We coat electronics cases at some forty sites of our own, and our own fitters repair what breaks there. Hand spraying wastes paint, and sprayers are hard to find. We need a floor-mounted, six-axis robot arm that carries an automatic spray gun past hanging work, two shifts a day. We will take 1,000 arms a year.

Paint mist settles on everything in the booth. The gun is fed from a fixed outlet beside the stand by four hoses, 21 mm thick as a bundle, which we replace often. Fitters must be able to change any motor with the arm on its stand, then set that axis back to zero with hand tools. The arm must still know its pose after a power cut, and while whatever keeps that memory is renewed. Arms move between sites whole, by crane and on pallets.

We aim to pay 18,000 dollars an arm, without cabinet and gun.

| Need | Target or limit |
|---|---|
| Payload | 6 kg, centred up to 70 mm ahead of the tool face and 60 mm off its axis |
| Reach, turning axis to wrist centre | 1,422 mm |
| Mass as shipped | 150 kg at most |
| Turn on the stand | at least ±150° |
| Bend of the wrist | at least ±120° |
| Speed | at least 180°/s for the three arm axes, 360°/s for the three wrist axes |
| Repeatability | ±0.2 mm |
| Supply | our cabinet: three-phase 200 V, 1,500 W |
| Stand | four M16 bolts on a 260 mm square, two 10 mm dowels |
| Tool face | ISO 9409-1-40-4-M6 |
| Services from foot to elbow | two air lines at 5 bar, 16 signals |

---

**What 6 kg at full stretch asks of each joint**

I split the reach into a shoulder 150 mm ahead of the turning axis, a 614 mm lower arm, and a forearm line 155 mm above the elbow and 640 mm long: 150 + 614 + √(155² + 640²) = 1,422 mm. The tool face lies 95 mm beyond the wrist centre, so the load's centre can be 165 mm ahead of it.

I estimate the masses, to be weighed later: lower arm 15 kg, elbow 20, forearm 8, wrist 2, cables and hoses 3. The shoulder then holds 9.81 × (15×0.31 + 20×0.65 + 8×1.0 + 2×1.27 + 3×0.8 + 6×1.44) = 385 N m. The wrist's bend holds 6 × 9.81 × √(0.165² + 0.06²) = 10.3 N m, and about 1 N m for itself.

| Axis | Steady load, N m | Motor and ratio | Rated / peak, N m | Speed | Motor rpm |
|---|---|---|---|---|---|
| S, turn | none from weight | 800 W, 121:1 | 370 / 1,029 | 220°/s | 4,440 |
| L, shoulder | 385 | 1,300 W, 121:1 | 412 / 1,029 | 200°/s | 4,030 |
| U, elbow | about 100 | 800 W, 109:1 | 245 / 612 | 220°/s | 4,000 |
| R, roll | 11 | 100 W, belt 1.6 and 50:1 | 18 / 54 | 410°/s | 5,470 |
| B, bend | 11 | 100 W, 80:1 | 15 / 29 | 410°/s | 5,470 |
| T, tool | 3.5 | 100 W, 50:1 | 11 / 23 | 610°/s | 5,080 |

The 800 W motor would give the shoulder 4.3 × 121 × 0.72 = 375 N m, less than it must hold, so only that axis gets the longer motor. At its peak it has 1,029 − 385 = 644 N m left for an inertia of about 53 kg m², of which the motor's own rotor makes 17, and reaches full speed in 0.3 s.

**Where the motors and hoses go**

| Choice | Option | At the brief's limits | Result |
|---|---|---|---|
| Elbow drive | Motor on the elbow | 7.3 kg at 614 mm adds 44 N m to the shoulder | Chosen |
| | Motor low down, with a rod | Saves 44 N m, but adds a rod and its pivots in paint mist | More parts to wear |
| Wrist drives | Two motors in the forearm, with belts | 0.8 kg each, at 490 and 385 mm: 7 N m of the elbow's 245 | Chosen |
| | Motors behind the elbow, with nested shafts | Saves 7 N m, but adds two long shafts, their bearings and more bevel gears | Costs more |
| Gun hoses | Outside, tied to brackets | Replaced with nothing opened | Chosen |
| | Inside the arm | A 21 mm bundle can't pass the 16 mm way along axis R | Needs a larger reducer |

Cycloidal reducers have little backlash, which the repeatability needs. Their own main bearings carry the three large joints, so the lower arm can stand on one side only. Flat strain-wave units keep the wrist small. The tool drive crosses the bend axis through a pair of mitre gears, so bending also turns them; the controller must correct for that.

**One set of drives for price and spares**

Axes S and L share a reducer, S and U a motor, and all three a pinion. The wrist uses one servo three times, and one belt cover fits both sides. That serves the price and keeps the fitters' shelf short.

**What the pieces are made of**

| Pieces | Material | Process, and what it asks |
|---|---|---|
| Base | Cast iron | Sand cast; it doesn't move, so weight costs little |
| Turret, lower arm, elbow housing, forearm, wrist body | Aluminium A356, aged | Sand cast; draft, and milled seats |
| Belt covers, rear cap, junction cover | Aluminium A356 | Sand cast, 3.5 mm walls on belt covers and rear cap |
| Stop post | Ductile iron | Sand cast |
| Pinions | 16MnCr5 | Turned, hobbed, hardened, ground |
| Gear shafts | 42CrMo4 | Turned, hardened, ground |
| Roll shaft, sleeves, tool flange | C45 | Turned, drilled |
| Elbow nose, wrist nose, seal carrier, gun bracket | Aluminium 6061-T6 | Turned |
| Plates, covers, brackets, shipping bar | Sheet steel | Laser cut, folded where needed |
| Cable tube | Acetal | Turned |
| Stop pads | NBR | Die cut |

At 1,000 sets a year, patterns and sand cores suit the price better than large dies, and steel cores couldn't be drawn from the closed hollows. The lower arm is such a hollow: a box 108 mm wide and about 68 deep.

**Wires across turning joints**

On axis S the harness lies as a 675 mm rolling loop round the base's pedestal. Supple 35 mm rubber tubes cross the shoulder and elbow, with the two air lines and 16 signals inside. The wrist's wires run loose for 315 mm through the hollow roll reducer: 180° / 0.315 m is 570° of twist a metre each way. The gun's hoses are tied at three brackets, then hang in a free loop of 1,760 mm.

**Paint mist and overruns**

The base's rim enters a groove in the turret by 4 mm, as a labyrinth. Lip seals close the roll and bend joints, and gasket the covers. The turret's motor well drains outside through an 8 mm hole.

A padded lug stops the shoulder 5° past each end. At the drive's peak, with the stretched arm's weight behind it at the rear end, it is pressed with (1,029 + 385) / 0.163 = 8.7 kN, or 5.8 MPa on a 58 × 26 mm pad. A crash at full speed adds 53 × 3.49² / 2 = 323 J. The pad stands only 4 mm out of its pocket, so that would take a mean of 323 / 0.004 = 81 kN, far more than this stop is made for.

**Assembly, and work on the stand**

The turret is wired on the bench, lowered onto the base and bolted from below. Lower arm, elbow, forearm and wrist follow; covers, gun and hoses go on last. Each large motor comes out with its pinion. The upright one lifts out once the stop post is off. Every joint has two 4.76 mm notches that line up on a key at zero. The encoder battery's board has a second socket, so a new cell goes in before the old one comes out.

Without its motor and brake, the shoulder or elbow would fall. With the lower arm upright, each bears at most 9.81 × (20×0.036 + 8×0.386 + 2×0.656 + 3×0.186 + 6×0.826) = 104 N m. So a loose screw of class 12.9 locks each at zero: an M10x50 through the turret's tab into the lower arm's stop lug, 126 mm from the axis, and an M8x80 through the elbow housing into a second lug on the lower arm, 80 mm from the axis. They take 0.83 and 1.3 kN across gaps of 13 and 6 mm, which bends them to about 200 and 290 MPa; they yield at 1,080. Both come in the arm's kit, with plastic plugs that keep paint out of their threads. They go in finger-tight, and the drives stay locked off while one is in.

**Check against the brief**

| Target | Verdict |
|---|---|
| Payload | Not yet shown; on estimated masses the shoulder is closest, 385 of 412 N m, and the 27 left must also carry the purged housings and the elbow's stop, to be worked out and weighed |
| Reach | Met, 1,422 mm |
| Mass | To be weighed; I estimate 133.5 kg with gun, hoses and shipping bracket, which leaves 16.5 kg for stops and purged housings, to be worked out |
| Turn, bend | Met, ±170° and ±135° |
| Speed | Met, slowest 200°/s and 410°/s |
| Repeatability | To be tested |
| Supply | 200 V met; 1,500 W not shown: the motors' ratings add up to 3,200 W, and the shoulder alone can peak at 1,029 × 3.49 = 3,590 W, so the mean over a spraying cycle is to be worked out and tested, and the buyer asked what peaks the cabinet bears |
| Stand, tool face | Met: four 18 mm holes on a 260 mm square and two 10 mm H7 holes; four M6 on a 40 mm circle, with a 50 mm spigot |
| Services to the elbow | Met: two 6 × 4 mm hoses with unions for 10 bar, and 16 signal wires between 19-pole sockets |
| Motor change and zeroing | Met, for shoulder and elbow by the sum above on estimated masses; a joint that bears weight must be propped first, since its brake comes out with the motor, and axis T is zeroed with the gun's bracket off. The lock screws prop shoulder and elbow, and are to be tested at full load before release; a dead motor can't bring its joint to zero, so a sling must carry it there with the brake released |
| Pose memory | Met at a cell change; time without mains to be tested |
| Hose change | Met, no cover is opened |
| Two shifts a day in paint mist | Open: the life of reducers, bearings and belts is to be worked out for the spraying cycle, and the labyrinth and seals tested in mist |
| Moving whole | Weight met: the M10 lifting eye is rated 230 kg upright, 170 kg inclined. It sits on the elbow, so the arm is lifted with shoulder and elbow at zero and both lock screws in, to back the brakes; their hold in the sling is to be tested. For pallets, the foot's bolts and the shipping bracket are still to be worked out against jolts on the road |
| Price | Not costed; shared drives, sand castings and outside hoses serve it |

Trade-offs that I accept, save where I say what must change before release; the model that follows has none of those changes yet:
- The large motors are open, and none is purged. The arm has no protection for explosive vapour, so it may not spray solvent paint in a classified zone. The motors and their wiring need sealed housings, purged with air and certified, with the power cut if pressure falls, and the encoders' battery, which stays live, on an intrinsically safe circuit; their mass and price are to be worked out.
- The stops of axis S and the shoulder are meant for a slow overrun, which they aren't yet shown to hold, and not for a crash at full speed. The elbow and the three wrist axes have no hard stop. Axis S, the shoulder and the elbow need stops that hold full load at full speed; sizes are to be worked out, and all three tested.
- Programs must keep the free hose loop clear of the work and the floor. Its life in twist, and that of the wrist's wires, is to be tested.
- The paint hose, 4.3 m long and 4 mm in bore, may lose 1.1 to 2.3 bar at 200 ml a minute of paint of 50 to 100 mPa s; to be tested with the real paint.

design.py (build123d, millimetres) builds the pieces and their assembly, and ends with product, the parts list, where each made piece names the folder of its shop programs. Its other words: bodies: what moves as one, the first standing still; joins: how the copies of a body hold; joints: a tree, each at 0 in the pose drawn; couples: gears, screws, belts and cables; order: each copy with the way it comes from, and how far; show: about six seconds of the product at work; stands: false if it is held, hung or bolted down; mounted: what a wall, door or bench holds; yearly: how many are made in a year; spec: the ratings, loads, sizes and flows of such a product; drives: what moves each axis; tools: tool points with their payload; harnesses: wires and cables with their ends, holds and runs, cut to length. Part 1 of 4:

FILE: design.py
"""Six-axis arm of 6 kg payload and 1422 mm reach, dressed for spray painting. The axes are S, L, U, R, B and T."""
import math
from collections import namedtuple
from functools import cache

from build123d import *


# ---------------------------------------------------------------- axes and pose
SHOULDER_Y, SHOULDER_Z = 150, 450
LOWER_ARM, ELBOW_RISE, FOREARM_L, FLANGE_Y = 614, 155, 640, 95
POSE_U, POSE_R, POSE_B, POSE_T = -23, -90, -30, 12

SHOULDER = Pos(0, SHOULDER_Y, SHOULDER_Z)
ELBOW = SHOULDER * Pos(0, 0, LOWER_ARM) * Rot(POSE_U, 0, 0)
CASING = ELBOW * Pos(0, 0, ELBOW_RISE)  # on axis R, above axis U
FOREARM = CASING * Rot(0, POSE_R, 0)
WRIST = FOREARM * Pos(0, FOREARM_L, 0) * Rot(POSE_B, 0, 0)
TOOL = WRIST * Pos(0, FLANGE_Y, 0) * Rot(0, POSE_T, 0) * Rot(-90, 0, 0)

# ---------------------------------------------------------------- shop standards
DRAFT, SPOTFACE = 1.5, 2
PLAY = 0.04  # a pilot is this much smaller than its seat
# One ring of each ball bearing is pressed and the other slides, so that the bearing keeps its internal clearance.
GRIP, SLIDE, LIGHT_GRIP, LIGHT_SLIDE = 0.01, 0.02, 0.008, 0.01  # thin section bearings; gear bearings (k5)
NOTCH_W = 4.76  # two notches across each joint line up on a key when the axis stands at zero
SHEET, THIN_SHEET, MOTOR_PLATE_T, PANEL_T, STRAP_T, BAR_T = 3.04, 1.9, 4.76, 6.35, 6.35, 9.53
PITCH = {3: 0.5, 4: 0.7, 5: 0.8, 6: 1, 8: 1.25, 10: 1.5, 20: 2.5}
CLEAR = {3: 3.4, 4: 4.5, 5: 5.5, 6: 6.6, 8: 9, 10: 11}
CAP_HEAD = {3: (5.5, 2.5), 4: (7, 3), 5: (8.5, 4), 6: (10, 5), 8: (13, 6), 10: (16, 8), 20: (30, 17)}  # ISO 4762: head, key
CARRIER_BOLT_L, HARD_WASHER, WASHER_SEAT = {8: 25, 10: 30}, {8: (15, 1.6), 10: (18, 1.6)}, {8: 17, 10: 19}  # washers of ISO 7092 size
MIDDLE = [(0, 0)]
CUT = Mode.SUBTRACT


def xy(z, x=0, y=0):
    return Plane((x, y, z), (1, 0, 0), (0, 0, 1))


def yz(x, y=0, z=0):
    return Plane((x, y, z), (0, 1, 0), (1, 0, 0))


def xz(y, x=0, z=0):
    """Looks to the rear."""
    return Plane((x, y, z), (1, 0, 0), (0, -1, 0))


def ahead(y, x=0, z=0):
    return Plane((x, y, z), (1, 0, 0), (0, 1, 0))


def leftward(x, y=0, z=0):
    return Plane((x, y, z), (0, 1, 0), (-1, 0, 0))


def polar(radius, angle):
    return radius * math.cos(math.radians(angle)), radius * math.sin(math.radians(angle))


def ring(circle, count, first=0):
    return [polar(circle / 2, first + 360 * k / count) for k in range(count)]


def grid(us, vs):
    return [(u, v) for u in us for v in vs]


def oblong(u0, u1, v0, v1, radius=0):
    return [(u0, v0, radius), (u1, v0, radius), (u1, v1, radius), (u0, v1, radius)]


def outline(corners):
    """A sketch through corners (u, v) or (u, v, radius)."""
    if not isinstance(corners, list):
        return corners
    points = [c[:2] for c in corners]
    turn = sum(a[0] * b[1] - b[0] * a[1] for a, b in zip(points, points[1:] + points[:1]))
    with BuildSketch() as sketch:
        Polygon(*points[::1 if turn > 0 else -1], align=None)
        for u, v, radius in (c for c in corners if len(c) > 2 and c[2]):
            fillet(sketch.vertices().sort_by_distance((u, v, 0))[0], radius)
    return sketch.sketch


def stadium(u0, u1, width):
    with BuildSketch() as sketch:
        with Locations(((u0 + u1) / 2, 0)):
            SlotCenterToCenter(u1 - u0, width)
    return sketch.sketch


def prism(plane, corners, height, draft=0, edge=0, mode=Mode.ADD):
    """Extrudes an outline from a plane, with draft and a rounded far edge."""
    way = plane.z_dir * math.copysign(1, height)
    face = plane * outline(corners).face()
    with BuildPart() as body:
        extrude(face if face.normal_at().dot(way) > 0 else -face, abs(height), taper=draft)
        if edge:
            fillet(body.faces().sort_by(Axis(plane.origin, way))[-1].edges(), edge)
    add(body.part, mode=mode)


def turned(profile, plane=Plane.XY, mode=Mode.ADD, arc=360):
    """Revolves corners (radius, height) about a plane's normal."""
    section = Plane(plane.origin, plane.x_dir, -plane.y_dir) * outline(profile).face()
    revolve(section, Axis(plane.origin, plane.z_dir), arc, mode=mode)


def rounds(plane, spots, d, height, mode=Mode.ADD):
    """Round bosses or holes, from a plane along its normal."""
    with BuildSketch(plane) as sketch:
        with Locations(*spots):
            Circle(d / 2)
    extrude(sketch.sketch, height, dir=plane.z_dir, mode=mode)


def hexagon(across):
    return ring(across / math.cos(math.pi / 6), 6)


def flowing(rows, count):
    """Rows at even steps of their first size, on curves through the given rows that never overshoot."""
    rates = [[(v - u) / (b[0] - a[0]) for u, v in zip(a, b)] for a, b in zip(rows, rows[1:])]
    inner = [[2 * p * q / (p + q) if p * q > 0 else 0 for p, q in zip(a, b)] for a, b in zip(rates, rates[1:])]
    slopes, out = [rates[0], *inner, rates[-1]], []
    for i in range(count):
        s = rows[0][0] + (rows[-1][0] - rows[0][0]) * i / (count - 1)
        k = max(j for j in range(len(rows) - 1) if rows[j][0] <= s)
        h = rows[k + 1][0] - rows[k][0]
        t = (s - rows[k][0]) / h
        out.append([(1 - t) ** 2 * ((1 + 2 * t) * a + t * h * p) + t * t * ((3 - 2 * t) * b + (t - 1) * h * q)
                    for a, b, p, q in zip(rows[k], rows[k + 1], slopes[k], slopes[k + 1])])
    return out


def lofted(sections, mode=Mode.ADD):
    """A smooth body through level sections (z, corners)."""
    loft([xy(z) * outline(corners).face() for z, corners in sections], mode=mode)


# ---------------------------------------------------------------- machined features
# Each starts at its points and goes depth into the metal; way points back to the tool. side=-1 works from behind the plane.
Feature = namedtuple("Feature", "kind points way d depth pitch lead")


def feature(kind, plane, spots, d, depth, side=1, pitch=0, lead=0):
    return Feature(kind, [plane.from_local_coords((u, v, 0)) for u, v in spots], plane.z_dir * side, d, depth, pitch, lead)


def seat(plane, d, depth, side=1, lead=0.8):
    """An H7 bore with a lead-in."""
    return feature("seat", plane, MIDDLE, d, depth, side, lead=lead)


def recess(plane, d, depth, side=1):
    return feature("recess", plane, MIDDLE, d, depth, side)


def spotfaced(plane, spots, d, depth, side=1):
    return feature("spotface", plane, spots, d, depth, side)


def drilled(plane, spots, d, depth, side=1):
    return feature("drill", plane, spots, d, depth, side)


def reamed(plane, spots, d, depth, side=1, lead=0.5, through=False):
    return feature("ream through" if through else "ream", plane, spots, d, depth, side, lead=lead)


def notched(plane, angle, inner, outer, depth, side=1):
    """A radial zero notch; inner and outer are the radii of its two centres."""
    return feature("slot", plane, [polar(outer, angle), polar(inner, angle)], NOTCH_W, depth, side)


def tapped(plane, spots, size, depth, side=1, pitch=0, through=False):
    return feature("tap through" if through else "tap", plane, spots, size, depth, side, pitch or PITCH[size])


def cutter(f):
    """What one hole of a feature takes away, below z = 0."""
    r, floor = f.d / 2, -f.depth
    profile = [(0, 0), (r + f.lead, 0), (r, -f.lead)] if f.lead else [(0, 0), (r, 0)]
    profile += [(r, floor)]
    if f.kind == "tap":  # the tap drill runs on for three pitches
        core = r - f.pitch / 2
        profile += [(core, floor), (core, floor - 3 * f.pitch)]
        floor -= 3 * f.pitch + core * math.tan(math.radians(20))
    if f.kind == "ream":  # the drill runs on past the reamer
        profile += [(r - 0.1, floor), (r - 0.1, floor - 0.6)]
        floor -= 0.6 + (r - 0.1) * math.tan(math.radians(20))
    with BuildPart() as tool:
        turned(profile + [(0, floor)])
    return tool.part


def over(f, lift=0, frame=Location()):
    """The places of the screws of a feature, with their heads lift above it."""
    return [frame * Plane(p + f.way * lift, z_dir=f.way).location for p in f.points]


def machine(features):
    for f in features.values():
        if f.kind == "slot":
            start, end = f.points
            prism(Plane(start, end - start, f.way), stadium(0, (end - start).length, f.d), -f.depth, mode=CUT)
        else:
            tool = cutter(f)
            add([place * tool for place in over(f)], mode=CUT)


def gear_outline(teeth, shift):
    """Involute teeth of 20 degrees, with a tooth on +x."""
    pitch_r, pressure = MODULE * teeth / 2, math.radians(20)
    base, tip, root = pitch_r * math.cos(pressure), pitch_r + MODULE * (1 + shift), pitch_r - MODULE * (1.25 - shift)
    half = (MODULE * (math.pi / 2 + 2 * shift * math.tan(pressure)) - BACKLASH) / (2 * pitch_r)

    def flank(radius, tooth, side):
        a = math.acos(min(base / radius, 1))
        return polar(radius, 360 * tooth / teeth + side * math.degrees(half + math.tan(pressure) - pressure - math.tan(a) + a))

    with BuildSketch() as sketch:
        with BuildLine():
            for k in range(teeth):
                ThreePointArc(*(flank(r, k, -1) for r in (root, (root + tip) / 2, tip)))
                RadiusArc(flank(tip, k, -1), flank(tip, k, 1), -tip)
                ThreePointArc(*(flank(r, k, 1) for r in (tip, (root + tip) / 2, root)))
                Line(flank(root, k, 1), flank(root, k + 1, -1))
        make_face()
    return sketch.sketch


# ================================================================ main drives: S, L and U
# A drive's plane is the motor's flange face; z runs through the reducer to its output.
S_DRIVE, L_DRIVE = xy(222), yz(0, SHOULDER_Y, SHOULDER_Z)
U_FACE, U_CLOCK, S_CLOCK = 24, 22.5, 10  # motor S is turned so that drill, tap and key pass the cheek
U_DRIVE = yz(U_FACE, 0, -ELBOW_RISE)
CASE_Z, SEAL_Z, GREASE_Z, SPIGOT_L, CARRIER_PILOT = 56, 20, 28, 14, 6
SEAL_D, PINION_WAY = 52, 42
MOTOR_W, MOTOR_FLANGE, MOTOR_PILOT, MOTOR_CIRCLE = 130, 12, 110, 145  # the usual flange of 130 mm servos
SHORT_STATOR, LONG_STATOR, BRAKE_L, ENCODER_L = 86, 124, 38, 34
SHAFT_D, SHAFT_L, KEY_W, KEY_L, KEY_Z = 19, 32, 6, 18, 18  # DIN 6885 key
MODULE, PINION_TEETH, SHIFT, BACKLASH = 1.25, 12, 0.3, 0.05  # each wheel is thinned so much
HUB_D, HUB_Z, HUB_END, RELIEF_Z, TEETH_Z, PINION_END = 35, 8, 40, 72, 88, 103
PINION_TIP, RELIEF_D, CHIP_ROOM, KEYWAY_R = MODULE * (PINION_TEETH + 2 + 2 * SHIFT), 12.4, (25.5, 4), 12.3
PINION_HUB = [(HUB_D / 2 - 1, HUB_Z), (HUB_D / 2, HUB_Z + 2.5), (HUB_D / 2, HUB_END - 2.5), (HUB_D / 2 - 1, HUB_END), (PINION_TIP / 2, HUB_END, 2)]
SEALING_RING = (5.2, 9, 1)  # keeps grease out of the pinion's bore
CRANK_ANGLES = (30, 150, 270)

Reducer = namedtuple("Reducer", "spigot flange flange_t circle screw body body_l carrier race face bolt group teeth pins gear_z")
RV42 = Reducer(136, 159, 24, 148, 6, 134, 42, 118, 108, 52, 10, [(48, -13), (48, 13), (30, 0)], 36, 40, 38)
RV25 = Reducer(113, 133, 20, 123, 5, 112, 37, 94, 86, 46, 8, [(38.5, -12), (38.5, 12), (24, 0)], 27, 48, 35)


def ratio(rv):
    return 1 + rv.pins * rv.teeth / PINION_TEETH


def carrier_spots(rv):
    return [polar(radius, crank + 60 + angle) for crank in CRANK_ANGLES for radius, angle in rv.group]


def crank_spots(rv):
    return [polar(MODULE * (PINION_TEETH + rv.teeth) / 2, angle) for angle in CRANK_ANGLES]


def drive_seats(axis, plane, rv, clock=0):
    """The motor on one side of a wall; seal, grease room and reducer case on the other."""
    case = plane.offset(CASE_Z)
    return {
        f"{axis} motor pilot": seat(plane, MOTOR_PILOT, 6, -1),
        f"{axis} motor screws": tapped(plane, ring(MOTOR_CIRCLE, 4, 45 + clock), 8, 20, -1),
        f"{axis} case seat": seat(case, rv.spigot, SPIGOT_L + 1, lead=1),
        f"{axis} grease room": recess(case.offset(-SPIGOT_L - 1), rv.spigot - 12, CASE_Z - SPIGOT_L - 1 - GREASE_Z),
        f"{axis} seal seat": seat(plane.offset(GREASE_Z), SEAL_D, GREASE_Z - SEAL_Z),
        f"{axis} pinion way": recess(plane.offset(SEAL_Z), PINION_WAY, SEAL_Z - 5),
        f"{axis} case screws": tapped(case, ring(rv.circle, 16), rv.screw, 3 * rv.screw - 3)}


def carrier_seats(axis, plane, rv, wall):
    """The link that a reducer's carrier is bolted to, through a wall."""
    face = plane.offset(CASE_Z + rv.face)
    return {
        f"{axis} carrier seat": seat(face.offset(-CARRIER_PILOT), rv.carrier, CARRIER_PILOT, -1, lead=1),
        f"{axis} grease pocket": recess(face, 30, 8, -1),
        f"{axis} bolt seats": spotfaced(face.offset(wall + SPOTFACE), carrier_spots(rv), WASHER_SEAT[rv.bolt], SPOTFACE),
        f"{axis} carrier bolts": drilled(face.offset(wall), carrier_spots(rv), CLEAR[rv.bolt], wall)}


def power_socket(length):
    return yz(MOTOR_W / 2 + 4, 0, 20 - length)


ENCODER_SOCKET = Plane((45, 0, -22), (0, 1, 0), (polar(1, 25)[0], 0, -polar(1, 25)[1]))


def motor_section(radius):
    return [(*polar(radius, a + b), 6) for a in (0, 90, 180, 270) for b in (-22, 22)]


def make_motor_stator(length):
    with BuildPart() as stator:
        half = MOTOR_W / 2
        prism(Plane.XY, oblong(-half, half, -half, half, 20), -MOTOR_FLANGE)
        rounds(Plane.XY, MIDDLE, MOTOR_PILOT - PLAY, 5)
        prism(xy(-MOTOR_FLANGE), motor_section(68), MOTOR_FLANGE - length, edge=3)
        prism(yz(62), oblong(-15, 15, 41 - length, min(86 - length, -18), 2), 2.5)  # data plate
        for angle in (45, 135, 225, 315):  # cooling flutes
            rounds(xy(-MOTOR_FLANGE - 8), [polar(64, angle + a) for a in (-12, 0, 12)], 7, MOTOR_FLANGE + 18 - length, CUT)
        prism(power_socket(length), oblong(-16, 16, -16, 16, 3), -8)
        rounds(power_socket(length), MIDDLE, 23, 12)
        rounds(Plane.XY, ring(MOTOR_CIRCLE, 4, 45), CLEAR[8], -MOTOR_FLANGE, CUT)
        rounds(xy(-16), MIDDLE, 66, 26 - length, CUT)
        rounds(xy(5), MIDDLE, 25.06, -length - 5, CUT)
    return stator.part


def make_motor_rotor(length):
    with BuildPart() as rotor:
        tail = -length - BRAKE_L - 12
        turned([(0, SHAFT_L), (SHAFT_D / 2 - 0.6, SHAFT_L), (SHAFT_D / 2 - 0.01, SHAFT_L - 0.6), (SHAFT_D / 2 - 0.01, 5), (12.5, 5), (12.5, -20),
                (32, -20), (32, 14 - length), (12.5, 14 - length), (12.5, -length), (8, -length), (8, tail), (0, tail)])
        prism(KEY_SEAT, stadium((KEY_W - KEY_L) / 2, (KEY_L - KEY_W) / 2, KEY_W), KEY_W, mode=CUT)
        rounds(xy(SHAFT_L), MIDDLE, 5, -14, CUT)
    return rotor.part


KEY_SEAT = Plane((SHAFT_D / 2 - 3.5, 0, KEY_Z), (0, 0, 1), (1, 0, 0))


def make_key():
    with BuildPart() as key:
        prism(KEY_SEAT, stadium((KEY_W - KEY_L) / 2, (KEY_L - KEY_W) / 2, KEY_W), KEY_W)
    return key.part


def make_motor_brake():
    with BuildPart() as brake:
        turned([(8.5, 0), (56, 0), (56, -2), (59, -2), (58, -BRAKE_L, 8), (8.5, -BRAKE_L)])
        prism(xy(-2), motor_section(67), 14 - BRAKE_L, edge=2)
        rounds(xy(-2), ring(110, 4, 45), 13, 10 - BRAKE_L)
        rounds(xy(8 - BRAKE_L), ring(110, 4, 45), 8.5, -5)
    return brake.part


def make_motor_encoder():
    with BuildPart() as encoder:
        turned([(8.5, 0), (44, 0), (41, -ENCODER_L, 8), (0, -ENCODER_L), (0, -14), (8.5, -14)])
        rounds(Plane.XY, ring(88, 4, 45), 11, -12)
        rounds(ENCODER_SOCKET, MIDDLE, 24, -14)
        rounds(ENCODER_SOCKET, MIDDLE, 17, 10)
    return encoder.part


Plug = namedtuple("Plug", "thread deep d rise reach")
POWER_PLUG, ENCODER_PLUG = Plug(23, 12, 28, 30, 34), Plug(17, 10, 24, 40, 22)


def make_plug(plug):
    """An angled circular plug: it screws on along z, and its cable leaves along x."""
    with BuildPart() as body:
        r = plug.d / 2
        turned([(plug.thread / 2, 0), (r, 0), (r, 18), (r - 2, 20), (r - 2, plug.rise + r - 2, r - 5), (0, plug.rise + r - 2),
                (0, plug.deep), (plug.thread / 2, plug.deep)])
        rounds(yz(0, 0, plug.rise), MIDDLE, plug.thread - 5, plug.reach - 8)
        prism(yz(plug.reach - 8, 0, plug.rise), hexagon(plug.thread - 3), 8)
    return body.part


def make_pinion():
    with BuildPart() as pinion:
        tip, relief, bore = PINION_TIP / 2, RELIEF_D / 2, SHAFT_D / 2
        chip_r, chip_z = CHIP_ROOM[0] / 2, SHAFT_L - CHIP_ROOM[1]
        turned([(bore + 0.5, HUB_Z), *PINION_HUB, (tip, RELIEF_Z), (relief, RELIEF_Z), (relief, TEETH_Z), (0, TEETH_Z), (0, SHAFT_L),
                (chip_r, SHAFT_L), (chip_r, chip_z), (bore, chip_z), (bore, HUB_Z + 0.5)])
        prism(xy(TEETH_Z), gear_outline(PINION_TEETH, SHIFT), PINION_END - TEETH_Z)
        prism(xy(HUB_Z), oblong(0, KEYWAY_R, -KEY_W / 2, KEY_W / 2), chip_z - HUB_Z, mode=CUT)
        rounds(xy(PINION_END), MIDDLE, CLEAR[5], -PINION_END, CUT)
    return pinion.part


def main_bearing_z(rv):
    return 2 - SPIGOT_L, rv.body_l - 12


def make_reducer_case(rv):
    with BuildPart() as case:
        spigot, groove, race = (rv.spigot - PLAY) / 2, rv.spigot / 2 - 1.5, rv.carrier / 2 + 3
        low, high = main_bearing_z(rv)
        turned([(race, -SPIGOT_L), (spigot - 0.5, -SPIGOT_L), (spigot, 0.5 - SPIGOT_L), (spigot, -8.4), (groove, -8.4), (groove, -5.6), (spigot, -5.6),
                (spigot, 0), (rv.flange / 2, 0), (rv.flange / 2, rv.flange_t), (rv.body / 2, rv.flange_t), (rv.body / 2, rv.body_l),
                (race, rv.body_l), (race, high), (race - 3, high), (race - 3, low + 10), (race, low + 10)])
        rounds(Plane.XY, ring(rv.circle, 16), CLEAR[rv.screw], rv.flange_t, CUT)
    return case.part


def make_reducer_carrier(rv):
    """Hold flange, output flange and, between them, the two cycloid discs, which are drawn plain and as one with them"""
    with BuildPart() as carrier:
        r, groove = (rv.carrier - PLAY) / 2, rv.carrier / 2 - 1.5
        race = (rv.race - PLAY) / 2
        low, high = main_bearing_z(rv)
        mid = (low + 10 + high) / 2
        discs = [p for a, b in ((low + 11, mid - 0.5), (mid + 0.5, high - 1)) for p in ((race, a), (r - 0.5, a), (r - 0.5, b), (race, b))]
        turned([(11, -SPIGOT_L), (race + 3, -SPIGOT_L), (race + 3, low), (race, low), *discs, (race, high + 10), (r, high + 10),
                (r, rv.face - 4.3), (groove, rv.face - 4.3), (groove, rv.face - 1.5), (r, rv.face - 1.5), (r, rv.face), (11, rv.face)])
        rounds(xy(rv.face), crank_spots(rv), MODULE * (rv.teeth + 2), rv.gear_z - 1 - rv.face, CUT)
        rounds(xy(low), crank_spots(rv), 16, rv.face - low, CUT)
        rounds(xy(low + 11), crank_spots(rv), 23, high - low - 12, CUT)
        rounds(xy(rv.face), carrier_spots(rv), rv.bolt, -16, CUT)
    return carrier.part


def make_reducer_crank(rv):
    with BuildPart() as crank:
        low, high = main_bearing_z(rv)
        throw = (high - low - 13) / 2 - 0.1
        rounds(xy(low + 0.1), MIDDLE, 16 - PLAY, rv.gear_z - low)
        rounds(xy(low + 11.1), [(1.2, 0)], 20, throw)
        rounds(xy(high - 1.1), [(-1.2, 0)], 20, -throw)
        prism(xy(rv.gear_z), gear_outline(rv.teeth, -SHIFT), 8)
    return crank.part


def crank_places(drive, rv):
    """Each planet turns a tooth gap to the pinion."""
    return [drive * Pos(x, y, CASE_Z) * Rot(0, 0, a + 180 + 180 / rv.teeth) for (x, y), a in zip(crank_spots(rv), CRANK_ANGLES)]


# ================================================================ standard parts
@cache
def make_screw(d, length):
    with BuildPart() as screw:
        head, key = CAP_HEAD[d]
        turned([(0, -length), (d / 2 - 0.4, -length), (d / 2, 0.4 - length), (d / 2, 0), (head / 2, 0), (head / 2, 0.9 * d), (head / 2 - 0.1 * d, d), (0, d)])
        prism(xy(d), hexagon(key), -0.55 * d, mode=CUT)
    return screw.part


def make_carrier_bolt(d):
    """A socket screw with its captive washer, from the washer's underside."""
    with BuildPart() as bolt:
        outside, thickness = HARD_WASHER[d]
        with Locations((0, 0, thickness)):
            add(make_screw(d, CARRIER_BOLT_L[d]))
        rounds(Plane.XY, MIDDLE, outside, thickness)
    return bolt.part


def make_hexagon_bolt(length):
    with BuildPart() as bolt:  # ISO 4017 M10
        prism(Plane.XY, hexagon(16), 6.4)
        turned([(0, 0), (10, 0), (10, 5), (7.8, 6.4), (0, 6.4)], mode=Mode.INTERSECT)
        rounds(Plane.XY, MIDDLE, 10, -length)
    return bolt.part


def make_hexagon_nut():
    with BuildPart() as nut:  # ISO 4032 M10
        prism(Plane.XY, hexagon(16), 8.4)
        turned([(5, 0), (7.8, 0), (10, 1.4), (10, 7), (7.8, 8.4), (5, 8.4)], mode=Mode.INTERSECT)
    return nut.part


def make_set_screw():
    with BuildPart() as screw:  # ISO 4026 M4x5
        rounds(Plane.XY, MIDDLE, 4, -5)
        prism(Plane.XY, hexagon(2), -2, mode=CUT)
    return screw.part


def make_ring(bore, outside, width):
    """A washer, dowel or catalogue bearing ring."""
    with BuildPart() as part:
        turned(oblong(bore / 2, outside / 2, 0, width))
    return part.part


def make_diamond_pin(d, shank, head):
    """A locating pin with a round m6 shank. Its head is g6 and bears along x only, on two lands a quarter of its diameter wide."""
    r, land, flank = (d - LIGHT_SLIDE) / 2, d / 4, math.tan(math.radians(30))
    tip = math.sqrt(r ** 2 - (land / 2) ** 2) + land / 2 / flank
    with BuildPart() as pin:
        turned([(0, 0), (r - 0.2, 0), (r - 0.2, 1), (r, 1.2), (r, head - 0.8), (r - 0.2, head), (0, head)])  # grinding relief, lands, lead-in
        prism(Plane.XY, [(tip, 0), (0, tip * flank), (-tip, 0), (0, -tip * flank)], head, mode=Mode.INTERSECT)
        rounds(Plane.XY, MIDDLE, d + LIGHT_GRIP, -shank)
    return pin.part


def make_bearing_ring(bore, outside, width, outer):
    """A ring of a deep groove bearing. The balls, which hold the rings to each other, are a ridge on the inner one"""
    with BuildPart() as part:
        seat_r, race, ball = (outside if outer else bore) / 2, (bore + outside) / 4 + 0.03 * outer, (outside - bore) / 8
        turned([(seat_r, 0), (race, 0), (race, width / 2 - ball), (race + ball, width / 2), (race, width / 2 + ball), (race, width), (seat_r, width)])
    return part.part


def make_o_ring(bore):
    with BuildPart() as part:
        Torus(bore / 2 + 1, 1)
    return part.part


def make_lip_seal(bore, outside, width):
    with BuildPart() as seal:  # DIN 3760 A
        r, h = bore / 2, (outside - bore) / 2
        shape = [(0.2, 0), (0.93, 0), (1, 0.1), (1, 0.9), (0.93, 1), (0.72, 1), (0.72, 0.28), (0.3, 0.28), (0.33, 0.95), (0.2, 0.95), (0, 0.75), (0, 0.68), (0.17, 0.28)]
        turned([(r + a * h, b * width) for a, b in shape])
    return seal.part


def make_grease_nipple():
    with BuildPart() as nipple:  # DIN 71412 A M6
        turned([(1, -5.5), (3, -5.5), (3, 3), (2.2, 6), (3.25, 7.5), (3.25, 8.5), (2, 10.5), (1, 10.5)])
        prism(Plane.XY, hexagon(7), 3)
    return nipple.part


def make_grease_plug():
    with BuildPart() as plug:  # DIN 906 M10x1
        rounds(Plane.XY, MIDDLE, 10, -8)
        prism(Plane.XY, hexagon(5), -4, mode=CUT)
    return plug.part


FITTING_L = 18


def make_grease_fitting():
    with BuildPart() as fitting:  # push-in, M10x1 taper
        rounds(Plane.XY, MIDDLE, 10, -7)
        prism(Plane.XY, hexagon(14), 8)
        rounds(xy(8), MIDDLE, 13, FITTING_L - 8)
        Hole(2.5)
    return fitting.part


TRUNK_CLIP, TURRET_CLIP, CONDUIT_CLIP, BRANCH_CLIP, WRIST_CLIP = 20, 18, 35, 10, 8


def clip_eye(d):
    """The middle of a P-clip's loop, from its screw."""
    return Vector(-d / 2 - 8, 0, d / 2 + 2)


def make_clip(d, screw=6):
    """Steel band and rubber lining as one body"""
    with BuildPart() as clip:
        eye = clip_eye(d)
        rounds(xz(7.5), [(eye.X, eye.Z)], d + 3.9, 15)
        prism(Plane.XY, [(eye.X, -7), (7, -7, 5), (7, 7, 5), (eye.X, 7)], 2)
        rounds(xz(7.5), [(eye.X, eye.Z + 0.01)], d, 15, CUT)
        rounds(Plane.XY, MIDDLE, CLEAR[screw], 2, CUT)
    return clip.part


# ================================================================ base
FOOT, FOOT_T, ANCHOR_PITCH, ANCHOR_D = 300, 20, 260, 18
DRUM_R, DRUM_BORE, BASE_TOP, FLOOR_T = 159, 147, 170, 16
PEDESTAL_TOP = S_DRIVE.origin.Z - CASE_Z - RV42.face + CARRIER_PILOT
PEDESTAL_R, PEDESTAL_BORE, CARRIER_WALL = 70, 61, 16
BOX_HALF, BOX_REAR, BOX_TOP = 102, -245, 142
BOX_OPENING = oblong(-86, 86, FLOOR_T, 126, 10)
STOP_R, RIB_HALF, RIB_TOP, RIB_PAD, DOG_D, DOG_LUG_T = 212, 12, 163, (44, 17), 20, 40  # axis S meets its stop 1 degree past its range
S_DOWN = Plane(S_DRIVE.origin, (0, -1, 0), (0, 0, -1))
# Spent grease leaves the pedestal through a tube, and comes out at a plug in the right wall of the connector box.
S_OUTLET, S_EXHAUST, EXHAUST_WALL = xz(-PEDESTAL_R, 0, PEDESTAL_TOP - 12), leftward(BOX_OPENING[1][0], -140, PEDESTAL_TOP - 12), 17
DRAIN = ahead(DRUM_R, 0, FLOOR_T + 5)
LOOP_R = 120  # the harness rolls round the pedestal at this radius
FLOOR_CLIP = Plane((*polar(LOOP_R + clip_eye(TRUNK_CLIP).X, 205), FLOOR_T), (*polar(-1, 205), 0), (0, 0, 1))
EARTH_BOSS, EARTH_SEAT = [(0, SPOTFACE), (6.5, SPOTFACE), (7.5, -8), (0, -8)], 16  # faced bare for a ring terminal
BASE_EARTH = xy(FLOOR_T + 6, 78, -80)
PLATE_SPOTS = grid((-93, 93), (12, 71, 130)) + grid((0,), (8, 134))
ANCHOR_SPOTS = grid(*[(-ANCHOR_PITCH / 2, ANCHOR_PITCH / 2)] * 2)

BASE_CUTS = {
    **carrier_seats("S", S_DOWN, RV42, CARRIER_WALL),
    "anchor seats": spotfaced(xy(FOOT_T), ANCHOR_SPOTS, 32, SPOTFACE),
    "anchor holes": drilled(xy(FOOT_T), ANCHOR_SPOTS, ANCHOR_D, FOOT_T),
    "locating holes": reamed(Plane.XY, [(102, 136), (-136, -102)], 10, FOOT_T, -1, through=True),  # H7, for the stand's two dowels
    "S notch": notched(xy(RIB_TOP), 270, 178, 192, 3),
    "drain": drilled(DRAIN, MIDDLE, 8, DRUM_R - DRUM_BORE + 6),
    "grease exhaust": tapped(S_EXHAUST.offset(-EXHAUST_WALL), MIDDLE, 10, EXHAUST_WALL, -1, pitch=1, through=True),
    "clip screw": tapped(FLOOR_CLIP.offset(-FLOOR_T), MIDDLE, 6, FLOOR_T, -1, through=True),
    "earth seat": spotfaced(BASE_EARTH.offset(SPOTFACE), MIDDLE, EARTH_SEAT, SPOTFACE),
    "earth screw": tapped(BASE_EARTH.offset(-BASE_EARTH.origin.Z), MIDDLE, 5, BASE_EARTH.origin.Z, -1, through=True),
    "plate screws": tapped(xz(BOX_REAR), PLATE_SPOTS, 5, 11),
    "grease outlet": tapped(S_OUTLET, MIDDLE, 10, 11, pitch=1),
    "grease way": drilled(S_OUTLET, MIDDLE, 5, 55.5)}


@cache
def base_skin():
    with BuildPart() as skin:
        prism(Plane.XY, oblong(-FOOT / 2, FOOT / 2, -FOOT / 2, FOOT / 2, 20), FOOT_T, DRAFT, 2)
        turned([(0, 0), (DRUM_R, 0), (DRUM_R - 4, BASE_TOP, 2), (0, BASE_TOP)])
        prism(xz(BOX_REAR), [(-BOX_HALF - 3, 0), (BOX_HALF + 3, 0), (BOX_HALF, BOX_TOP, 8), (-BOX_HALF, BOX_TOP, 8)], -140)
        prism(xy(BOX_TOP), oblong(-RIB_HALF, RIB_HALF, -STOP_R - 24, -DRUM_BORE), RIB_TOP - BOX_TOP, DRAFT, 2)  # stop rib
    return skin.part


@cache
def base_rooms():
    with BuildPart() as rooms:
        turned([(PEDESTAL_R, FLOOR_T, 6), (DRUM_BORE, FLOOR_T, 6), (DRUM_BORE, BASE_TOP + 5), (0, BASE_TOP + 5), (0, PEDESTAL_TOP), (PEDESTAL_R, PEDESTAL_TOP, 2)])
        prism(xz(BOX_REAR - 5), BOX_OPENING, -150)
        ceiling = PEDESTAL_TOP - CARRIER_PILOT - CARRIER_WALL - SPOTFACE
        turned([(0, -5), (PEDESTAL_BORE, -5), (PEDESTAL_BORE, ceiling, 3), (0, ceiling)])
        turned(EARTH_BOSS, BASE_EARTH, CUT)
    return rooms.part


def make_base():
    with BuildPart() as base:
        add(base_skin())
        add(base_rooms(), mode=CUT)
        machine(BASE_CUTS)
    return base.part


PANEL = xz(BOX_REAR).location  # the connector plate's inner face; z points out to the rear
PANEL_OUTLINE = oblong(-BOX_HALF + 1, BOX_HALF - 1, 2, BOX_TOP - 1, 8)
Socket = namedtuple("Socket", "spot insert screws")
POWER_SOCKET, SIGNAL_SOCKET = SOCKETS = Socket((-62, 71), 84, 103), Socket((2, 71), 64, 83)  # sizes 16B and 10B; their hoods are 58 wide over the levers
SOCKET_W, SOCKET_SCREW_W = 34, 32
SOCKET_SCREW_SPOTS = [(s.spot[0] + a * SOCKET_SCREW_W, s.spot[1] + b * s.screws) for s in SOCKETS for a, b in grid((-0.5, 0.5), (-0.5, 0.5))]
USER_SPOT, AIR_SPOTS, EARTH_SPOTS, BATTERY_SPOT = (48, 108), [(73, 116), (73, 97)], [(-30, 28), (30, 22)], (54, 24)
BOARD_SPOT, BOARD_SIZE, BOARD_T, STANDOFF = (53, 70), (60, 36), 1.6, 8
BOARD_HOLES = grid((-26, 26), (-14, 14))
PANEL_CUTS = {
    "screw holes": drilled(xy(PANEL_T), PLATE_SPOTS, CLEAR[5], PANEL_T),
    "socket screws": tapped(xy(PANEL_T), SOCKET_SCREW_SPOTS, 4, PANEL_T, through=True),
    "user socket": tapped(xy(PANEL_T), [USER_SPOT], 20, PANEL_T, pitch=1, through=True),
    "air unions": tapped(xy(PANEL_T), AIR_SPOTS, 12, PANEL_T, pitch=1, through=True),
    "standoffs": tapped(Plane.XY, [(BOARD_SPOT[0] + u, BOARD_SPOT[1] + v) for u, v in BOARD_HOLES], 3, PANEL_T, -1, through=True),
    "battery clip": tapped(Plane.XY, [BATTERY_SPOT], 5, PANEL_T, -1, through=True),
    "earth screws": tapped(Plane.XY, EARTH_SPOTS, 5, PANEL_T, -1, through=True)}
BOARD = PANEL * Pos(*BOARD_SPOT, -STANDOFF) * Rot(0, 180, 0)
BATTERY_CLIP = PANEL * Plane((*BATTERY_SPOT, 0), (0, -1, 0), (0, 0, -1)).location
BATTERY_D, BATTERY_L, BATTERY_GRIP = 14.5, 52, 14.45  # the clip is for 13 mm, and is drawn with its lining squeezed


def make_connector_plate():
    with BuildPart() as plate:
        prism(Plane.XY, PANEL_OUTLINE, PANEL_T)
        with BuildSketch():
            for socket in SOCKETS:
                with Locations(socket.spot):
                    RectangleRounded(SOCKET_W + 1, socket.insert + 1, 2)
        extrude(amount=PANEL_T, mode=CUT)
        machine(PANEL_CUTS)
    return plate.part


def centred(width, length, radius):
    return oblong(-width / 2, width / 2, -length / 2, length / 2, radius)


def make_socket_housing(socket):
    with BuildPart() as housing:
        prism(Plane.XY, centred(43, socket.screws + 10, 4), 4)
        prism(xy(4), centred(42, socket.insert + 9, 5), 25, edge=1)
        rounds(yz(-24), grid((10 - socket.insert / 2, socket.insert / 2 - 10), (16,)), 7, 48)  # latch pins
        prism(Plane.XY, centred(SOCKET_W, socket.insert, 2), 29, mode=CUT)
        with GridLocations(SOCKET_SCREW_W, socket.screws, 2, 2):
            Hole(CLEAR[4] / 2)
    return housing.part


INSERT_BACK, INSERT_FACE, MODULE_PITCH = 12, 22, 14.7


def make_signal_insert():
    with BuildPart() as insert:
        prism(xy(-INSERT_BACK), centred(SOCKET_W, SIGNAL_SOCKET.insert, 2), INSERT_BACK + INSERT_FACE)
        rounds(xy(INSERT_FACE), grid(range(-10, 11, 4), range(-21, 22, 7)), 2, -6, CUT)
    return insert.part


def make_power_insert():
    """A frame with leading earth contacts and four modules: three of 3 x 40 A and 4 x 10 A, and one of 12 x 10 A."""
    with BuildPart() as insert:
        prism(xy(-INSERT_BACK), centred(SOCKET_W, POWER_SOCKET.insert, 2), INSERT_BACK + INSERT_FACE)
        *heavy, light = (xy(INSERT_FACE, 0, MODULE_PITCH * (k - 1.5)) for k in range(4))
        for module in heavy:
            rounds(module, grid((-10, 0, 10), (0,)), 4.5, -6, CUT)
            rounds(module, grid((-5, 5), (-4, 4)), 2, -6, CUT)
        rounds(light, grid((-9, -3, 3, 9), (-4, 0, 4)), 2, -6, CUT)
        rounds(xy(INSERT_FACE), grid((0,), (-36, 36)), 4.5, -6, CUT)
    return insert.part


def make_user_socket():
    """A 19-pole M23 panel socket under its dust cap."""
    with BuildPart() as socket:
        turned([(0, -10), (10, -10), (10, 0), (13, 0), (13, 4), (11.5, 4), (11.5, 8), (13.5, 8), (13.5, 22, 3), (0, 22)])
    return socket.part


def make_air_union():
    with BuildPart() as union:
        rounds(xy(-14), MIDDLE, 12, 14)
        prism(Plane.XY, hexagon(14), 5)
        rounds(xy(5), MIDDLE, 11, 7)
        Hole(2)
    return union.part


def make_standoff():
    with BuildPart() as standoff:
        prism(Plane.XY, hexagon(5.5), STANDOFF)
        rounds(Plane.XY, MIDDLE, 3, -4)
        rounds(xy(STANDOFF), MIDDLE, 3, -6, CUT)
    return standoff.part


def make_battery_board():
    with BuildPart() as board:
        with BuildSketch():
            Rectangle(*BOARD_SIZE)
            with Locations(*BOARD_HOLES):
                Circle(1.6, mode=CUT)
        extrude(amount=BOARD_T)
    return board.part


def make_battery():
    with BuildPart() as battery:
        eye = clip_eye(BATTERY_GRIP)
        rounds(xz(BATTERY_L / 2), [(eye.X, eye.Z)], BATTERY_D, BATTERY_L)
    return battery.part


# ================================================================ turret
TURRET_Z = S_DRIVE.origin.Z - CASE_Z
RIM_R, RIM_T, TURRET_R, DECK_Z, BLOCK_Z, WALL = 186, 14, 178, 260, 314, 10
CHEEK_R, TAB_X, TAB_TOP, CEILING_Z, BOSS_R = 92, 36, 590, 208, 88
# Loose screws from the kit, M10x50 and M8x80, lock axes L and U at zero, at these radii, for a motor change and for the sling
L_LOCK_R, U_LOCK_R = 126, 80
# The base's rim runs in a groove in the turret's lip, as a labyrinth against overspray
LIP_R, LIP_T, GROOVE_R, GROOVE_W, GROOVE_H = 146, 12, 151, 12.7, BASE_TOP + 1.5 - TURRET_Z
RIGHT_X, LEFT_X, SIDE_BOX_X = 200, -182, 133
STRAP_XS, POST_Y, POST_TOP = (-127, 101), -46, 362
# The conduit's gland lies low in the box's front, so that the loop over axis L is long
CONDUIT_RISE, TROUGH_X, TROUGH_Z = 35, 146, 194
BOX_GLAND = Plane((174, -15, 225), (1, 0, 0), (0, *polar(1, CONDUIT_RISE)))
GLAND_FACE = [tuple(BOX_GLAND.from_local_coords((0, v)))[1:] for v in (44, -36)]
SIDE_BOX = [(-106, TURRET_Z), (11, TURRET_Z), GLAND_FACE[0], (*GLAND_FACE[1], 10), (2, 350, 6), (-15, 350, 8), (-103, 281, 10)]
SIDE_OPENING = [(-88, 184, 8), (-5, 184, 6), (-52, 252, 12), (-28, 318, 5), (-87, 273, 8)]
RIGHT_COVER = [(-102, 170, 6), (7, 170, 6), (7, 188, 8), (-39, 254, 13), (-3, 347, 5), (-14, 347, 6), (-100, 280, 8)]
RIGHT_SPOTS = [(-95, 177), (-48, 176), (-95, 228), (-1, 178), (-93, 276), (-44, 256), (-55, 308), (-15, 337)]
NAME_PAD = Plane((168, -41, 329), (1, 0, 0), (0, *polar(1, 128)))  # takes the rating plate
LEFT_PAD = [(-72, TURRET_Z), (72, TURRET_Z), (69, 284, 10), (-69, 284, 10)]
LEFT_COVER, LEFT_OPENING = oblong(-66, 66, 194, 280, 8), oblong(-48, 48, 208, 266, 8)
LEFT_SPOTS = grid((-58, 58), (203, 271))
WELL = [(-108, 76, 14), (80, 76, 12), (80, -52, 20), (104, -76, 16), (52, -120, 60), (-52, -120, 60), (-108, -64, 50)]
# Cowl under the cheek: z, then left and right at the rear, left and right at the front, and the front's y
COWL_REAR = 64
COWL = [(240, -150, 140, -66, 72, 156), (290, -146, 104, -58, 66, 170), (322, -110, 62, -38, 55, 186),
        (352, -24, 51, -6, 51, 204), (384, 7, 50, 7, 50, 222), (440, 8, 50, 8, 50, 238)]
ROOF_CLIP, WALL_CLIP = (Plane((*polar(LOOP_R - clip_eye(d).X, a), z), (*polar(1, a - turn), 0), (0, 0, -1))
                        for d, a, turn, z in ((TRUNK_CLIP, 245, 0, TURRET_Z), (TURRET_CLIP, 314, 18, 196)))
# The well of motor S is shut off from the wiring room. The motors' leads come up through a gland on a boss, and what falls in drains to the outside
WELL_FLOOR = S_DRIVE.origin.Z - 3
WELL_GLAND, WELL_CLIP = xy(WELL_FLOOR + 6, 46, -96), Plane((-30, -80, WELL_FLOOR), (0, 1, 0), (0, 0, 1))
WELL_DRAIN = Plane((*polar(TURRET_R, 43), WELL_FLOOR), z_dir=(*polar(1, 43), -0.05))
# Each stop of axis L meets the whole of a pad on the arm's lug, 5 degrees past the range. The drive's peak presses it with 4.2 MPa
L_RANGE, OVERRUN, PAD_X, PAD_RADIUS, PAD_FACE = (-90, 155), 5, 93, 163, 17
REAR_STOP, FORWARD_STOP = (Plane(SHOULDER * Rot(-limit - side * OVERRUN, 0, 0) * Pos(PAD_X, side * PAD_FACE, PAD_RADIUS) * Rot(90 * side, 0, 0))
                           for limit, side in zip(L_RANGE, (-1, 1)))
STOP_W, STOP_L, STRUT_L, STOP_POST_SPOTS = 62, 32, 115, grid((93, 111), (17,))
S_INLET, S_GREASE_WAY = xy(S_DRIVE.origin.Z, -77.5), Plane((-60, 0, 188), (0, 1, 0), (1, 0, -1))
# The cheek overhangs motor S, so its seat is bored and back-faced from below, and a carrier takes the seal
BACK_FACE, CARRIER_D, CARRIER_Z = (170, 6), 112, 14
L_INLET = Plane(L_DRIVE.offset(34).from_local_coords(polar(CHEEK_R + 2, 34)), (1, 0, 0), (0, *polar(1, 34)))

TURRET_CUTS = {
    **drive_seats("S", S_DOWN, RV42, S_CLOCK),
    "S seal seat": seat(S_DOWN.offset(GREASE_Z), CARRIER_D, GREASE_Z - CARRIER_Z),
    "S motor pilot": seat(S_DOWN.offset(CARRIER_Z), MOTOR_PILOT, CARRIER_Z + 7, lead=0),
    "S motor face": recess(S_DOWN, *BACK_FACE),
    **drive_seats("L", L_DRIVE, RV42),
    "right cover screws": tapped(yz(RIGHT_X), RIGHT_SPOTS, 6, 11),
    "left cover screws": tapped(yz(LEFT_X), LEFT_SPOTS, 6, 11, -1),
    "strap bolts": tapped(xy(POST_TOP), grid(STRAP_XS, (POST_Y,)), 10, 22),
    "post screws": tapped(xy(POST_TOP), STOP_POST_SPOTS, 8, 20),
    "stop dog": tapped(xy(TURRET_Z), [(0, STOP_R)], DOG_D, DOG_LUG_T, -1, through=True),
    "S notch": notched(xy(TURRET_Z), 270, 178, RIM_R + 4, 4, -1),
    "L notch": notched(L_DRIVE.offset(CASE_Z), 0, CHEEK_R - 6, CHEEK_R + 4, 4),
    "L lock hole": drilled(yz(TAB_X - 10, SHOULDER_Y, SHOULDER_Z + L_LOCK_R), MIDDLE, CLEAR[10], 20, -1),
    "roof clip screw": tapped(ROOF_CLIP, MIDDLE, 6, 12),
    "wall clip screw": tapped(WALL_CLIP, MIDDLE, 6, 12),
    "conduit gland": tapped(BOX_GLAND, MIDDLE, 36, 16, pitch=1.5, through=True),
    "well gland": tapped(WELL_GLAND.offset(CEILING_Z - WELL_GLAND.origin.Z), MIDDLE, 20, WELL_GLAND.origin.Z - CEILING_Z, -1, pitch=1.5, through=True),
    "well drain": drilled(WELL_DRAIN, MIDDLE, 8, 77),
    "well clip screw": tapped(WELL_CLIP, MIDDLE, 6, 12),
    "S grease inlet": tapped(S_INLET, MIDDLE, 6, 10),
    "S grease way": drilled(S_GREASE_WAY, MIDDLE, 5, 34),
    "L grease inlet": tapped(L_INLET, MIDDLE, 6, 8),
    "L grease way": drilled(L_INLET, MIDDLE, 5, 34)}


def cowl_section(z, left, right, front_left, front_right, front, wall=0):
    r = 13 - wall / 2
    return z, [(left + 2.5 * wall, COWL_REAR + 2.4 * wall, r), (right - 2 * wall, COWL_REAR + 2.4 * wall, r),
               (front_right - wall, front - wall, r), (front_left + wall, front - wall, r)]


def side_box():
    with BuildPart() as box:
        prism(yz(SIDE_BOX_X - 12), SIDE_BOX, RIGHT_X - SIDE_BOX_X + 12)
        split(bisect_by=Plane((SIDE_BOX_X, 0, 350), z_dir=(1, 0, -0.04)))
        prism(NAME_PAD, centred(60, 54, 3), 2)
    return box.part


def left_block():
    with BuildPart() as block:
        turned([(0, TURRET_Z + RIM_T), (TURRET_R - 3, TURRET_Z + RIM_T), (TURRET_R - 7, BLOCK_Z, 16), (0, BLOCK_Z)], Plane.XY)
        split(bisect_by=Plane((-34, 0, BLOCK_Z), z_dir=(-1, 0, -0.06)))
        split(bisect_by=Plane((0, 90, BLOCK_Z), z_dir=(0, -1, -1)))
    return block.part

@cache
def turret_skin():
    with BuildPart() as skin:
        rim = TURRET_Z + RIM_T
        turned([(0, TURRET_Z), (RIM_R, TURRET_Z), (RIM_R - 0.5, rim, 3), (TURRET_R, rim, 3), (TURRET_R - 2, DECK_Z - 4, 12), (124, DECK_Z + 14, 40), (0, DECK_Z + 14)])
        prism(xy(TURRET_Z), oblong(-30, 30, TURRET_R - 20, STOP_R + 24, 22), DOG_LUG_T, DRAFT, 2)  # stop lug
        add(left_block())
        prism(xz(RIM_R), [(TROUGH_X, TROUGH_Z, 6), (RIGHT_X, TROUGH_Z - 3), (RIGHT_X, BLOCK_Z), (TROUGH_X, BLOCK_Z)], RIM_R - GLAND_FACE[1][0], mode=CUT)  # clears the conduit
        add(side_box())
        prism(yz(LEFT_X), LEFT_PAD, 40)
        lofted([cowl_section(*row) for row in flowing(COWL, 11)])
        left, right = STRAP_XS
        lofted([(DECK_Z - 20, oblong(78, 139, -112, 70, 9)), (POST_TOP, oblong(right - 18, right + 21, POST_Y - 18, 30, 7))])
        lofted([(BLOCK_Z - 16, [(-150, -80, 20), (-100, -80, 20), (-100, 50, 20), (-168, 50, 20)]), (POST_TOP, oblong(left - 16, left + 16, POST_Y - 18, -8, 7))])
        prism(xy(WELL_FLOOR), WELL, 160, -DRAFT, mode=CUT)
        prism(xy(WELL_FLOOR).rotated((0, 0, -S_CLOCK)), oblong(-67, 67, -67, 67, 26), 3, 10)
        turned([(0, 0), (15, 0), (16, -10), (0, -10)], WELL_GLAND)
        prism(S_INLET, stadium(0, 14, 14), -4)
        turned([(0, 3), (CHEEK_R, 3, 9), (CHEEK_R, CASE_Z), (0, CASE_Z)], L_DRIVE)
        prism(L_DRIVE, oblong(-65, 65, -65, 65, 22), 4)
        rounds(L_INLET, MIDDLE, 14, -6)
        turned([(0, -6), (8, -6), (7.5, 4, 2), (0, 4)], xy(SHOULDER_Z + CHEEK_R, 16, SHOULDER_Y))  # boss beside the tab
        prism(xy(SHOULDER_Z + CHEEK_R - 8, TAB_X, SHOULDER_Y), oblong(-10, 10, -26, 26, 4), TAB_TOP - SHOULDER_Z - CHEEK_R + 8, DRAFT, 2)  # tab
        prism(FORWARD_STOP.offset(-STRUT_L), oblong(44 - PAD_X, STOP_W / 2, -STOP_L / 2, STOP_L / 2, 5), STRUT_L, edge=2)  # forward stop, a strut in line with the blow
    return skin.part


@cache
def turret_rooms():
    with BuildPart() as rooms:
        inside = TURRET_R - WALL - 2
        turned([(BOSS_R, TURRET_Z - 5), (LIP_R, TURRET_Z - 5), (LIP_R, TURRET_Z + LIP_T, 3), (inside, TURRET_Z + LIP_T, 4),
                (inside - 1, DECK_Z - WALL, 8), (137, DECK_Z - 2, 6), (137, CEILING_Z, 6), (BOSS_R, CEILING_Z, 6)])
        turned([(LIP_R + 4, TURRET_Z + 4), (TURRET_R, TURRET_Z + 4), (TURRET_R, DECK_Z), (125, DECK_Z), (125, CEILING_Z + 1)],
               Plane.XY.rotated((0, 0, -19)), CUT, 68)  # solid beside the conduit and round the drain
        prism(xy(CEILING_Z - 2), [(-122, -66, 10), (-122, 70, 6), (-142, 66, 6), (-160, 0, 120), (-140, -76, 120), (-100, -124, 120),
                                  (-48, -152, 6), (-48, -135, 4), (-60, -130, 20)], BLOCK_Z - WALL - CEILING_Z, edge=3)
        lofted([cowl_section(CEILING_Z - 2, *COWL[1][1:5], COWL[0][5], 14), cowl_section(COWL[2][0] - 8, *COWL[2][1:5], COWL[1][5] + 6, 14)])
        prism(yz(RIGHT_X + 5), SIDE_OPENING, SIDE_BOX_X + WALL - RIGHT_X - 5, edge=4)
        prism(yz(LEFT_X - 5), LEFT_OPENING, 45)
        prism(xy(CEILING_Z - 3), oblong(-102, -60, 96, 120, 6), 54, edge=3)  # joins the ring and the cowl without a feather edge
        for clip in (ROOF_CLIP, WALL_CLIP):
            prism(clip, oblong(-10, 40, -10, 10, 8), -96, mode=CUT)
        turned([(0, 0), (11, 0), (10, -22, 4), (0, -22)], WELL_CLIP, CUT)  # a boss keeps the clip's hole blind
    return rooms.part


def make_turret():
    with BuildPart() as turret:
        add(turret_skin())
        add(turret_rooms(), mode=CUT)
        turned(oblong(GROOVE_R - GROOVE_W / 2, GROOVE_R + GROOVE_W / 2, 0, GROOVE_H), xy(TURRET_Z), CUT)
        machine(TURRET_CUTS)
    return turret.part


SEAL_CARRIER_OUTSIDE = [(CARRIER_D / 2 - 0.3, CARRIER_Z), (CARRIER_D / 2 + 0.04, CARRIER_Z + 1), (CARRIER_D / 2 + 0.04, GREASE_Z)]
SEAL_CARRIER_INSIDE = [(SEAL_D / 2 + 0.8, GREASE_Z), (SEAL_D / 2, GREASE_Z - 0.8), (SEAL_D / 2, SEAL_Z), (PINION_WAY / 2, SEAL_Z), (PINION_WAY / 2, CARRIER_Z)]


def make_seal_carrier():
    return make_turned(SEAL_CARRIER_OUTSIDE + SEAL_CARRIER_INSIDE)


def make_side_cover(corners, spots):
    with BuildPart() as cover:
        prism(Plane.XY, corners, SHEET)
        rounds(Plane.XY, spots, CLEAR[6], SHEET, CUT)
    return cover.part


def make_right_cover():
    return make_side_cover(RIGHT_COVER, RIGHT_SPOTS)


def make_left_cover():
    return make_side_cover(LEFT_COVER, LEFT_SPOTS)


# The rear stop has a seat and two screws of its own. It goes on after motor S, which its head overhangs
STOP_POST_EDGE, STOP_POST_STEM, STOP_POST_FOOT = REAR_STOP.from_local_coords((0, STOP_L / 2)), (83, 121), 14
STOP_POST_CUTS = {"screw seats": spotfaced(xy(POST_TOP + STOP_POST_FOOT + SPOTFACE), STOP_POST_SPOTS, 15, SPOTFACE),
                  "screw holes": drilled(xy(POST_TOP + STOP_POST_FOOT), STOP_POST_SPOTS, CLEAR[8], STOP_POST_FOOT)}


def stop_post_skin(sole):
    """The draft of its head is the slope of its striking face."""
    with BuildPart() as skin:
        (_, front, top), (left, right) = STOP_POST_EDGE, STOP_POST_STEM
        head_left, head_right = PAD_X - STOP_W / 2 - 2, PAD_X + STOP_W / 2
        prism(xz(front), [(left, sole - 5), (right, sole - 5), (head_right, top), (head_left, top), (head_left, top - 14, 4), (left, top - 26, 8)], STOP_L, OVERRUN)
        prism(xz(front), oblong(left, right, sole - 8, POST_TOP + STOP_POST_FOOT + SPOTFACE, 2), -23, DRAFT)
        split(bisect_by=xy(sole))
    return skin.part


def make_stop_post():
    with BuildPart() as post:
        add(stop_post_skin(POST_TOP))
        machine(STOP_POST_CUTS)
    return post.part


# The shipping bracket: a bar on two cranked straps
BAR_Y, BAR_BOLT_Z = -141, 444
BAR_OUTLINE = oblong(-155, 124, 398, 463, 5)
STRAP_W, STRAP_BEND, STRAP_SLOPE, STRAP_TOE, STRAP_HEEL = 30, 10, 30, 15, 32
STRAP_REACH, STRAP_HOLE_Z = POST_Y - BAR_Y, BAR_BOLT_Z - POST_TOP
STRAP_CUTS = {"bar bolt": drilled(xz(-STRAP_REACH), [(0, STRAP_HOLE_Z)], CLEAR[10], STRAP_T)}


def make_shipping_bar():
    with BuildPart() as bar:
        prism(Plane.XY, BAR_OUTLINE, BAR_T)
        rounds(Plane.XY, grid(STRAP_XS, (BAR_BOLT_Z,)), CLEAR[10], BAR_T, CUT)
    return bar.part


def strap_underside():
    knee = (STRAP_REACH - STRAP_HEEL) * math.tan(math.radians(STRAP_SLOPE))
    return [(STRAP_TOE, 0), (-STRAP_HEEL, 0), (-STRAP_REACH, knee), (-STRAP_REACH, STRAP_HOLE_Z + 15)]


def make_shipping_strap():
    with BuildPart() as strap:
        toe, heel, knee, top = strap_underside()
        first, second = (STRAP_T * math.tan(math.radians(a / 2)) for a in (STRAP_SLOPE, 90 - STRAP_SLOPE))
        outer = STRAP_BEND + STRAP_T
        prism(yz(-STRAP_W / 2), [toe, (*heel, outer), (*knee, outer), top, (top[0] + STRAP_T, top[1]), (knee[0] + STRAP_T, knee[1] + second, STRAP_BEND),
                                 (heel[0] + first, STRAP_T, STRAP_BEND), (toe[0], STRAP_T)], STRAP_W)
        rounds(Plane.XY, MIDDLE, CLEAR[10], STRAP_T, CUT)
        machine(STRAP_CUTS)
    return strap.part


# ================================================================ lower arm, about axis L
ARM_IN, ARM_EDGE, ARM_FLOOR, ARM_ROOF, ARM_PAD = 127, 8, 137, 183, 199
ARM_PARTING = ARM_IN + ARM_EDGE
# The beam: z, inner x, outer x, half width. Its root flares into the hub, so that the two are solid with each other.
BEAM = [(30, 104, 122, 76), (52, 105, 146, 72), (62, 106, 155, 70), (86, 114, 174, 66), (114, ARM_IN, 190, 62), (160, ARM_IN, 197, 57),
        (300, ARM_IN, 195, 54), (430, ARM_IN, 193, 54), (500, ARM_IN, 194, 58), (530, ARM_IN, 183, 60), (560, ARM_IN, 163, 61),
        (580, 124, 149, 61), (604, 108, 132, 60)]
# The box is an open channel at both mouths, so these are no wider than a conduit clip, end in a half circle and have thick cheeks.
LOWER_MOUTH, UPPER_MOUTH, MOUTH_HALF, CLIP_TILT, CLIP_Y = 152, 466, 28, 22, 19
BOLT_ROOM = [(MOUTH_HALF, 545, 30), (40, 574, 20), (40, 610)]
ARM_ROOM = [(MOUTH_HALF, 20), (MOUTH_HALF, LOWER_MOUTH, 100), (44, 240, 100), (43, 380, 100), (MOUTH_HALF, UPPER_MOUTH, 100), *BOLT_ROOM]
L_HUB, U_HUB = yz(0), yz(U_FACE, 0, LOWER_ARM)
L_HUB_R, U_HUB_R, U_WALL, ROOT_FILLET = 92, 77, 11, 8
L_HUB_X, U_HUB_X = CASE_Z + RV42.face + CARRIER_WALL + SPOTFACE, U_FACE + CASE_Z + RV25.face + U_WALL + SPOTFACE
HUB_BOSS = [(0, 0), (15, 0), (13, 5, 2), (0, 5)]
LUG_X, LUG_LOW, LUG_TOP, LUG_HALF, U_LUG_X = 58, 114, 183, 13, 86
PAD_SIZE, PAD_CORNER, PAD_T, RIB_PAD_T, PAD_ROOM = (58, 26), 3, 8, 6, 1.5  # NBR of 90 Shore A; a stop pad lies in a pocket, with room to bulge
BRACKET_ZS, BRACKET_Y, BRACKET_PITCH = (208, 432), -8, 22
LOWER_CLIP = Plane(Pos(157, CLIP_Y, 115) * Rot(-10, 0, 0) * Rot(0, -13, 0) * Plane.YZ.location)  # aimed at the turret's gland
ARM_EARTH = yz(ARM_FLOOR + 5, 4, 138)
UPPER_CLIP = Plane((158, CLIP_Y, 503), (0, 1, 0), (polar(1, CLIP_TILT)[0], 0, -polar(1, CLIP_TILT)[1]))

ARM_CUTS = {
    **carrier_seats("L", L_HUB, RV42, CARRIER_WALL),
    **carrier_seats("U", U_HUB, RV25, U_WALL),
    "L grease outlet": tapped(yz(L_HUB_X), [(0, -36)], 10, CARRIER_WALL + SPOTFACE, pitch=1, through=True),
    "U grease outlet": tapped(yz(U_HUB_X, 0, LOWER_ARM), [polar(32, 150)], 10, U_WALL + SPOTFACE, pitch=1, through=True),
    "bracket screws": tapped(yz(ARM_PAD), [(BRACKET_Y, z + a * BRACKET_PITCH) for z in BRACKET_ZS for a in (-0.5, 0.5)], 5, ARM_PAD - ARM_ROOF, through=True),
    "tooling holes": drilled(yz(ARM_IN - 1), grid((-19,), (LOWER_MOUTH - 14, UPPER_MOUTH + 18)), CLEAR[6], ARM_FLOOR - ARM_IN + 1, -1),
    "L notch": notched(L_HUB.offset(CASE_Z + 2), 0, L_HUB_R - 12, L_HUB_R + 4, 4, -1),
    "U notch": notched(U_HUB.offset(CASE_Z + 2), 0, U_HUB_R - 10, U_HUB_R + 4, 4, -1),
    "L lock thread": tapped(yz(LUG_X, 0, L_LOCK_R), MIDDLE, 10, 22, -1),
    "U lock thread": tapped(yz(U_LUG_X, 0, LOWER_ARM - U_LOCK_R), MIDDLE, 8, 20, -1),
    "earth seat": spotfaced(ARM_EARTH.offset(SPOTFACE), MIDDLE, EARTH_SEAT, SPOTFACE),
    "earth screw": tapped(ARM_EARTH, MIDDLE, 5, 9),
    "lower clip screw": tapped(LOWER_CLIP, MIDDLE, 6, 12),
    "upper clip screw": tapped(UPPER_CLIP, MIDDLE, 6, 12)}


def both_sides(half):
    return half + [(-u, *rest) for u, *rest in half[::-1]]
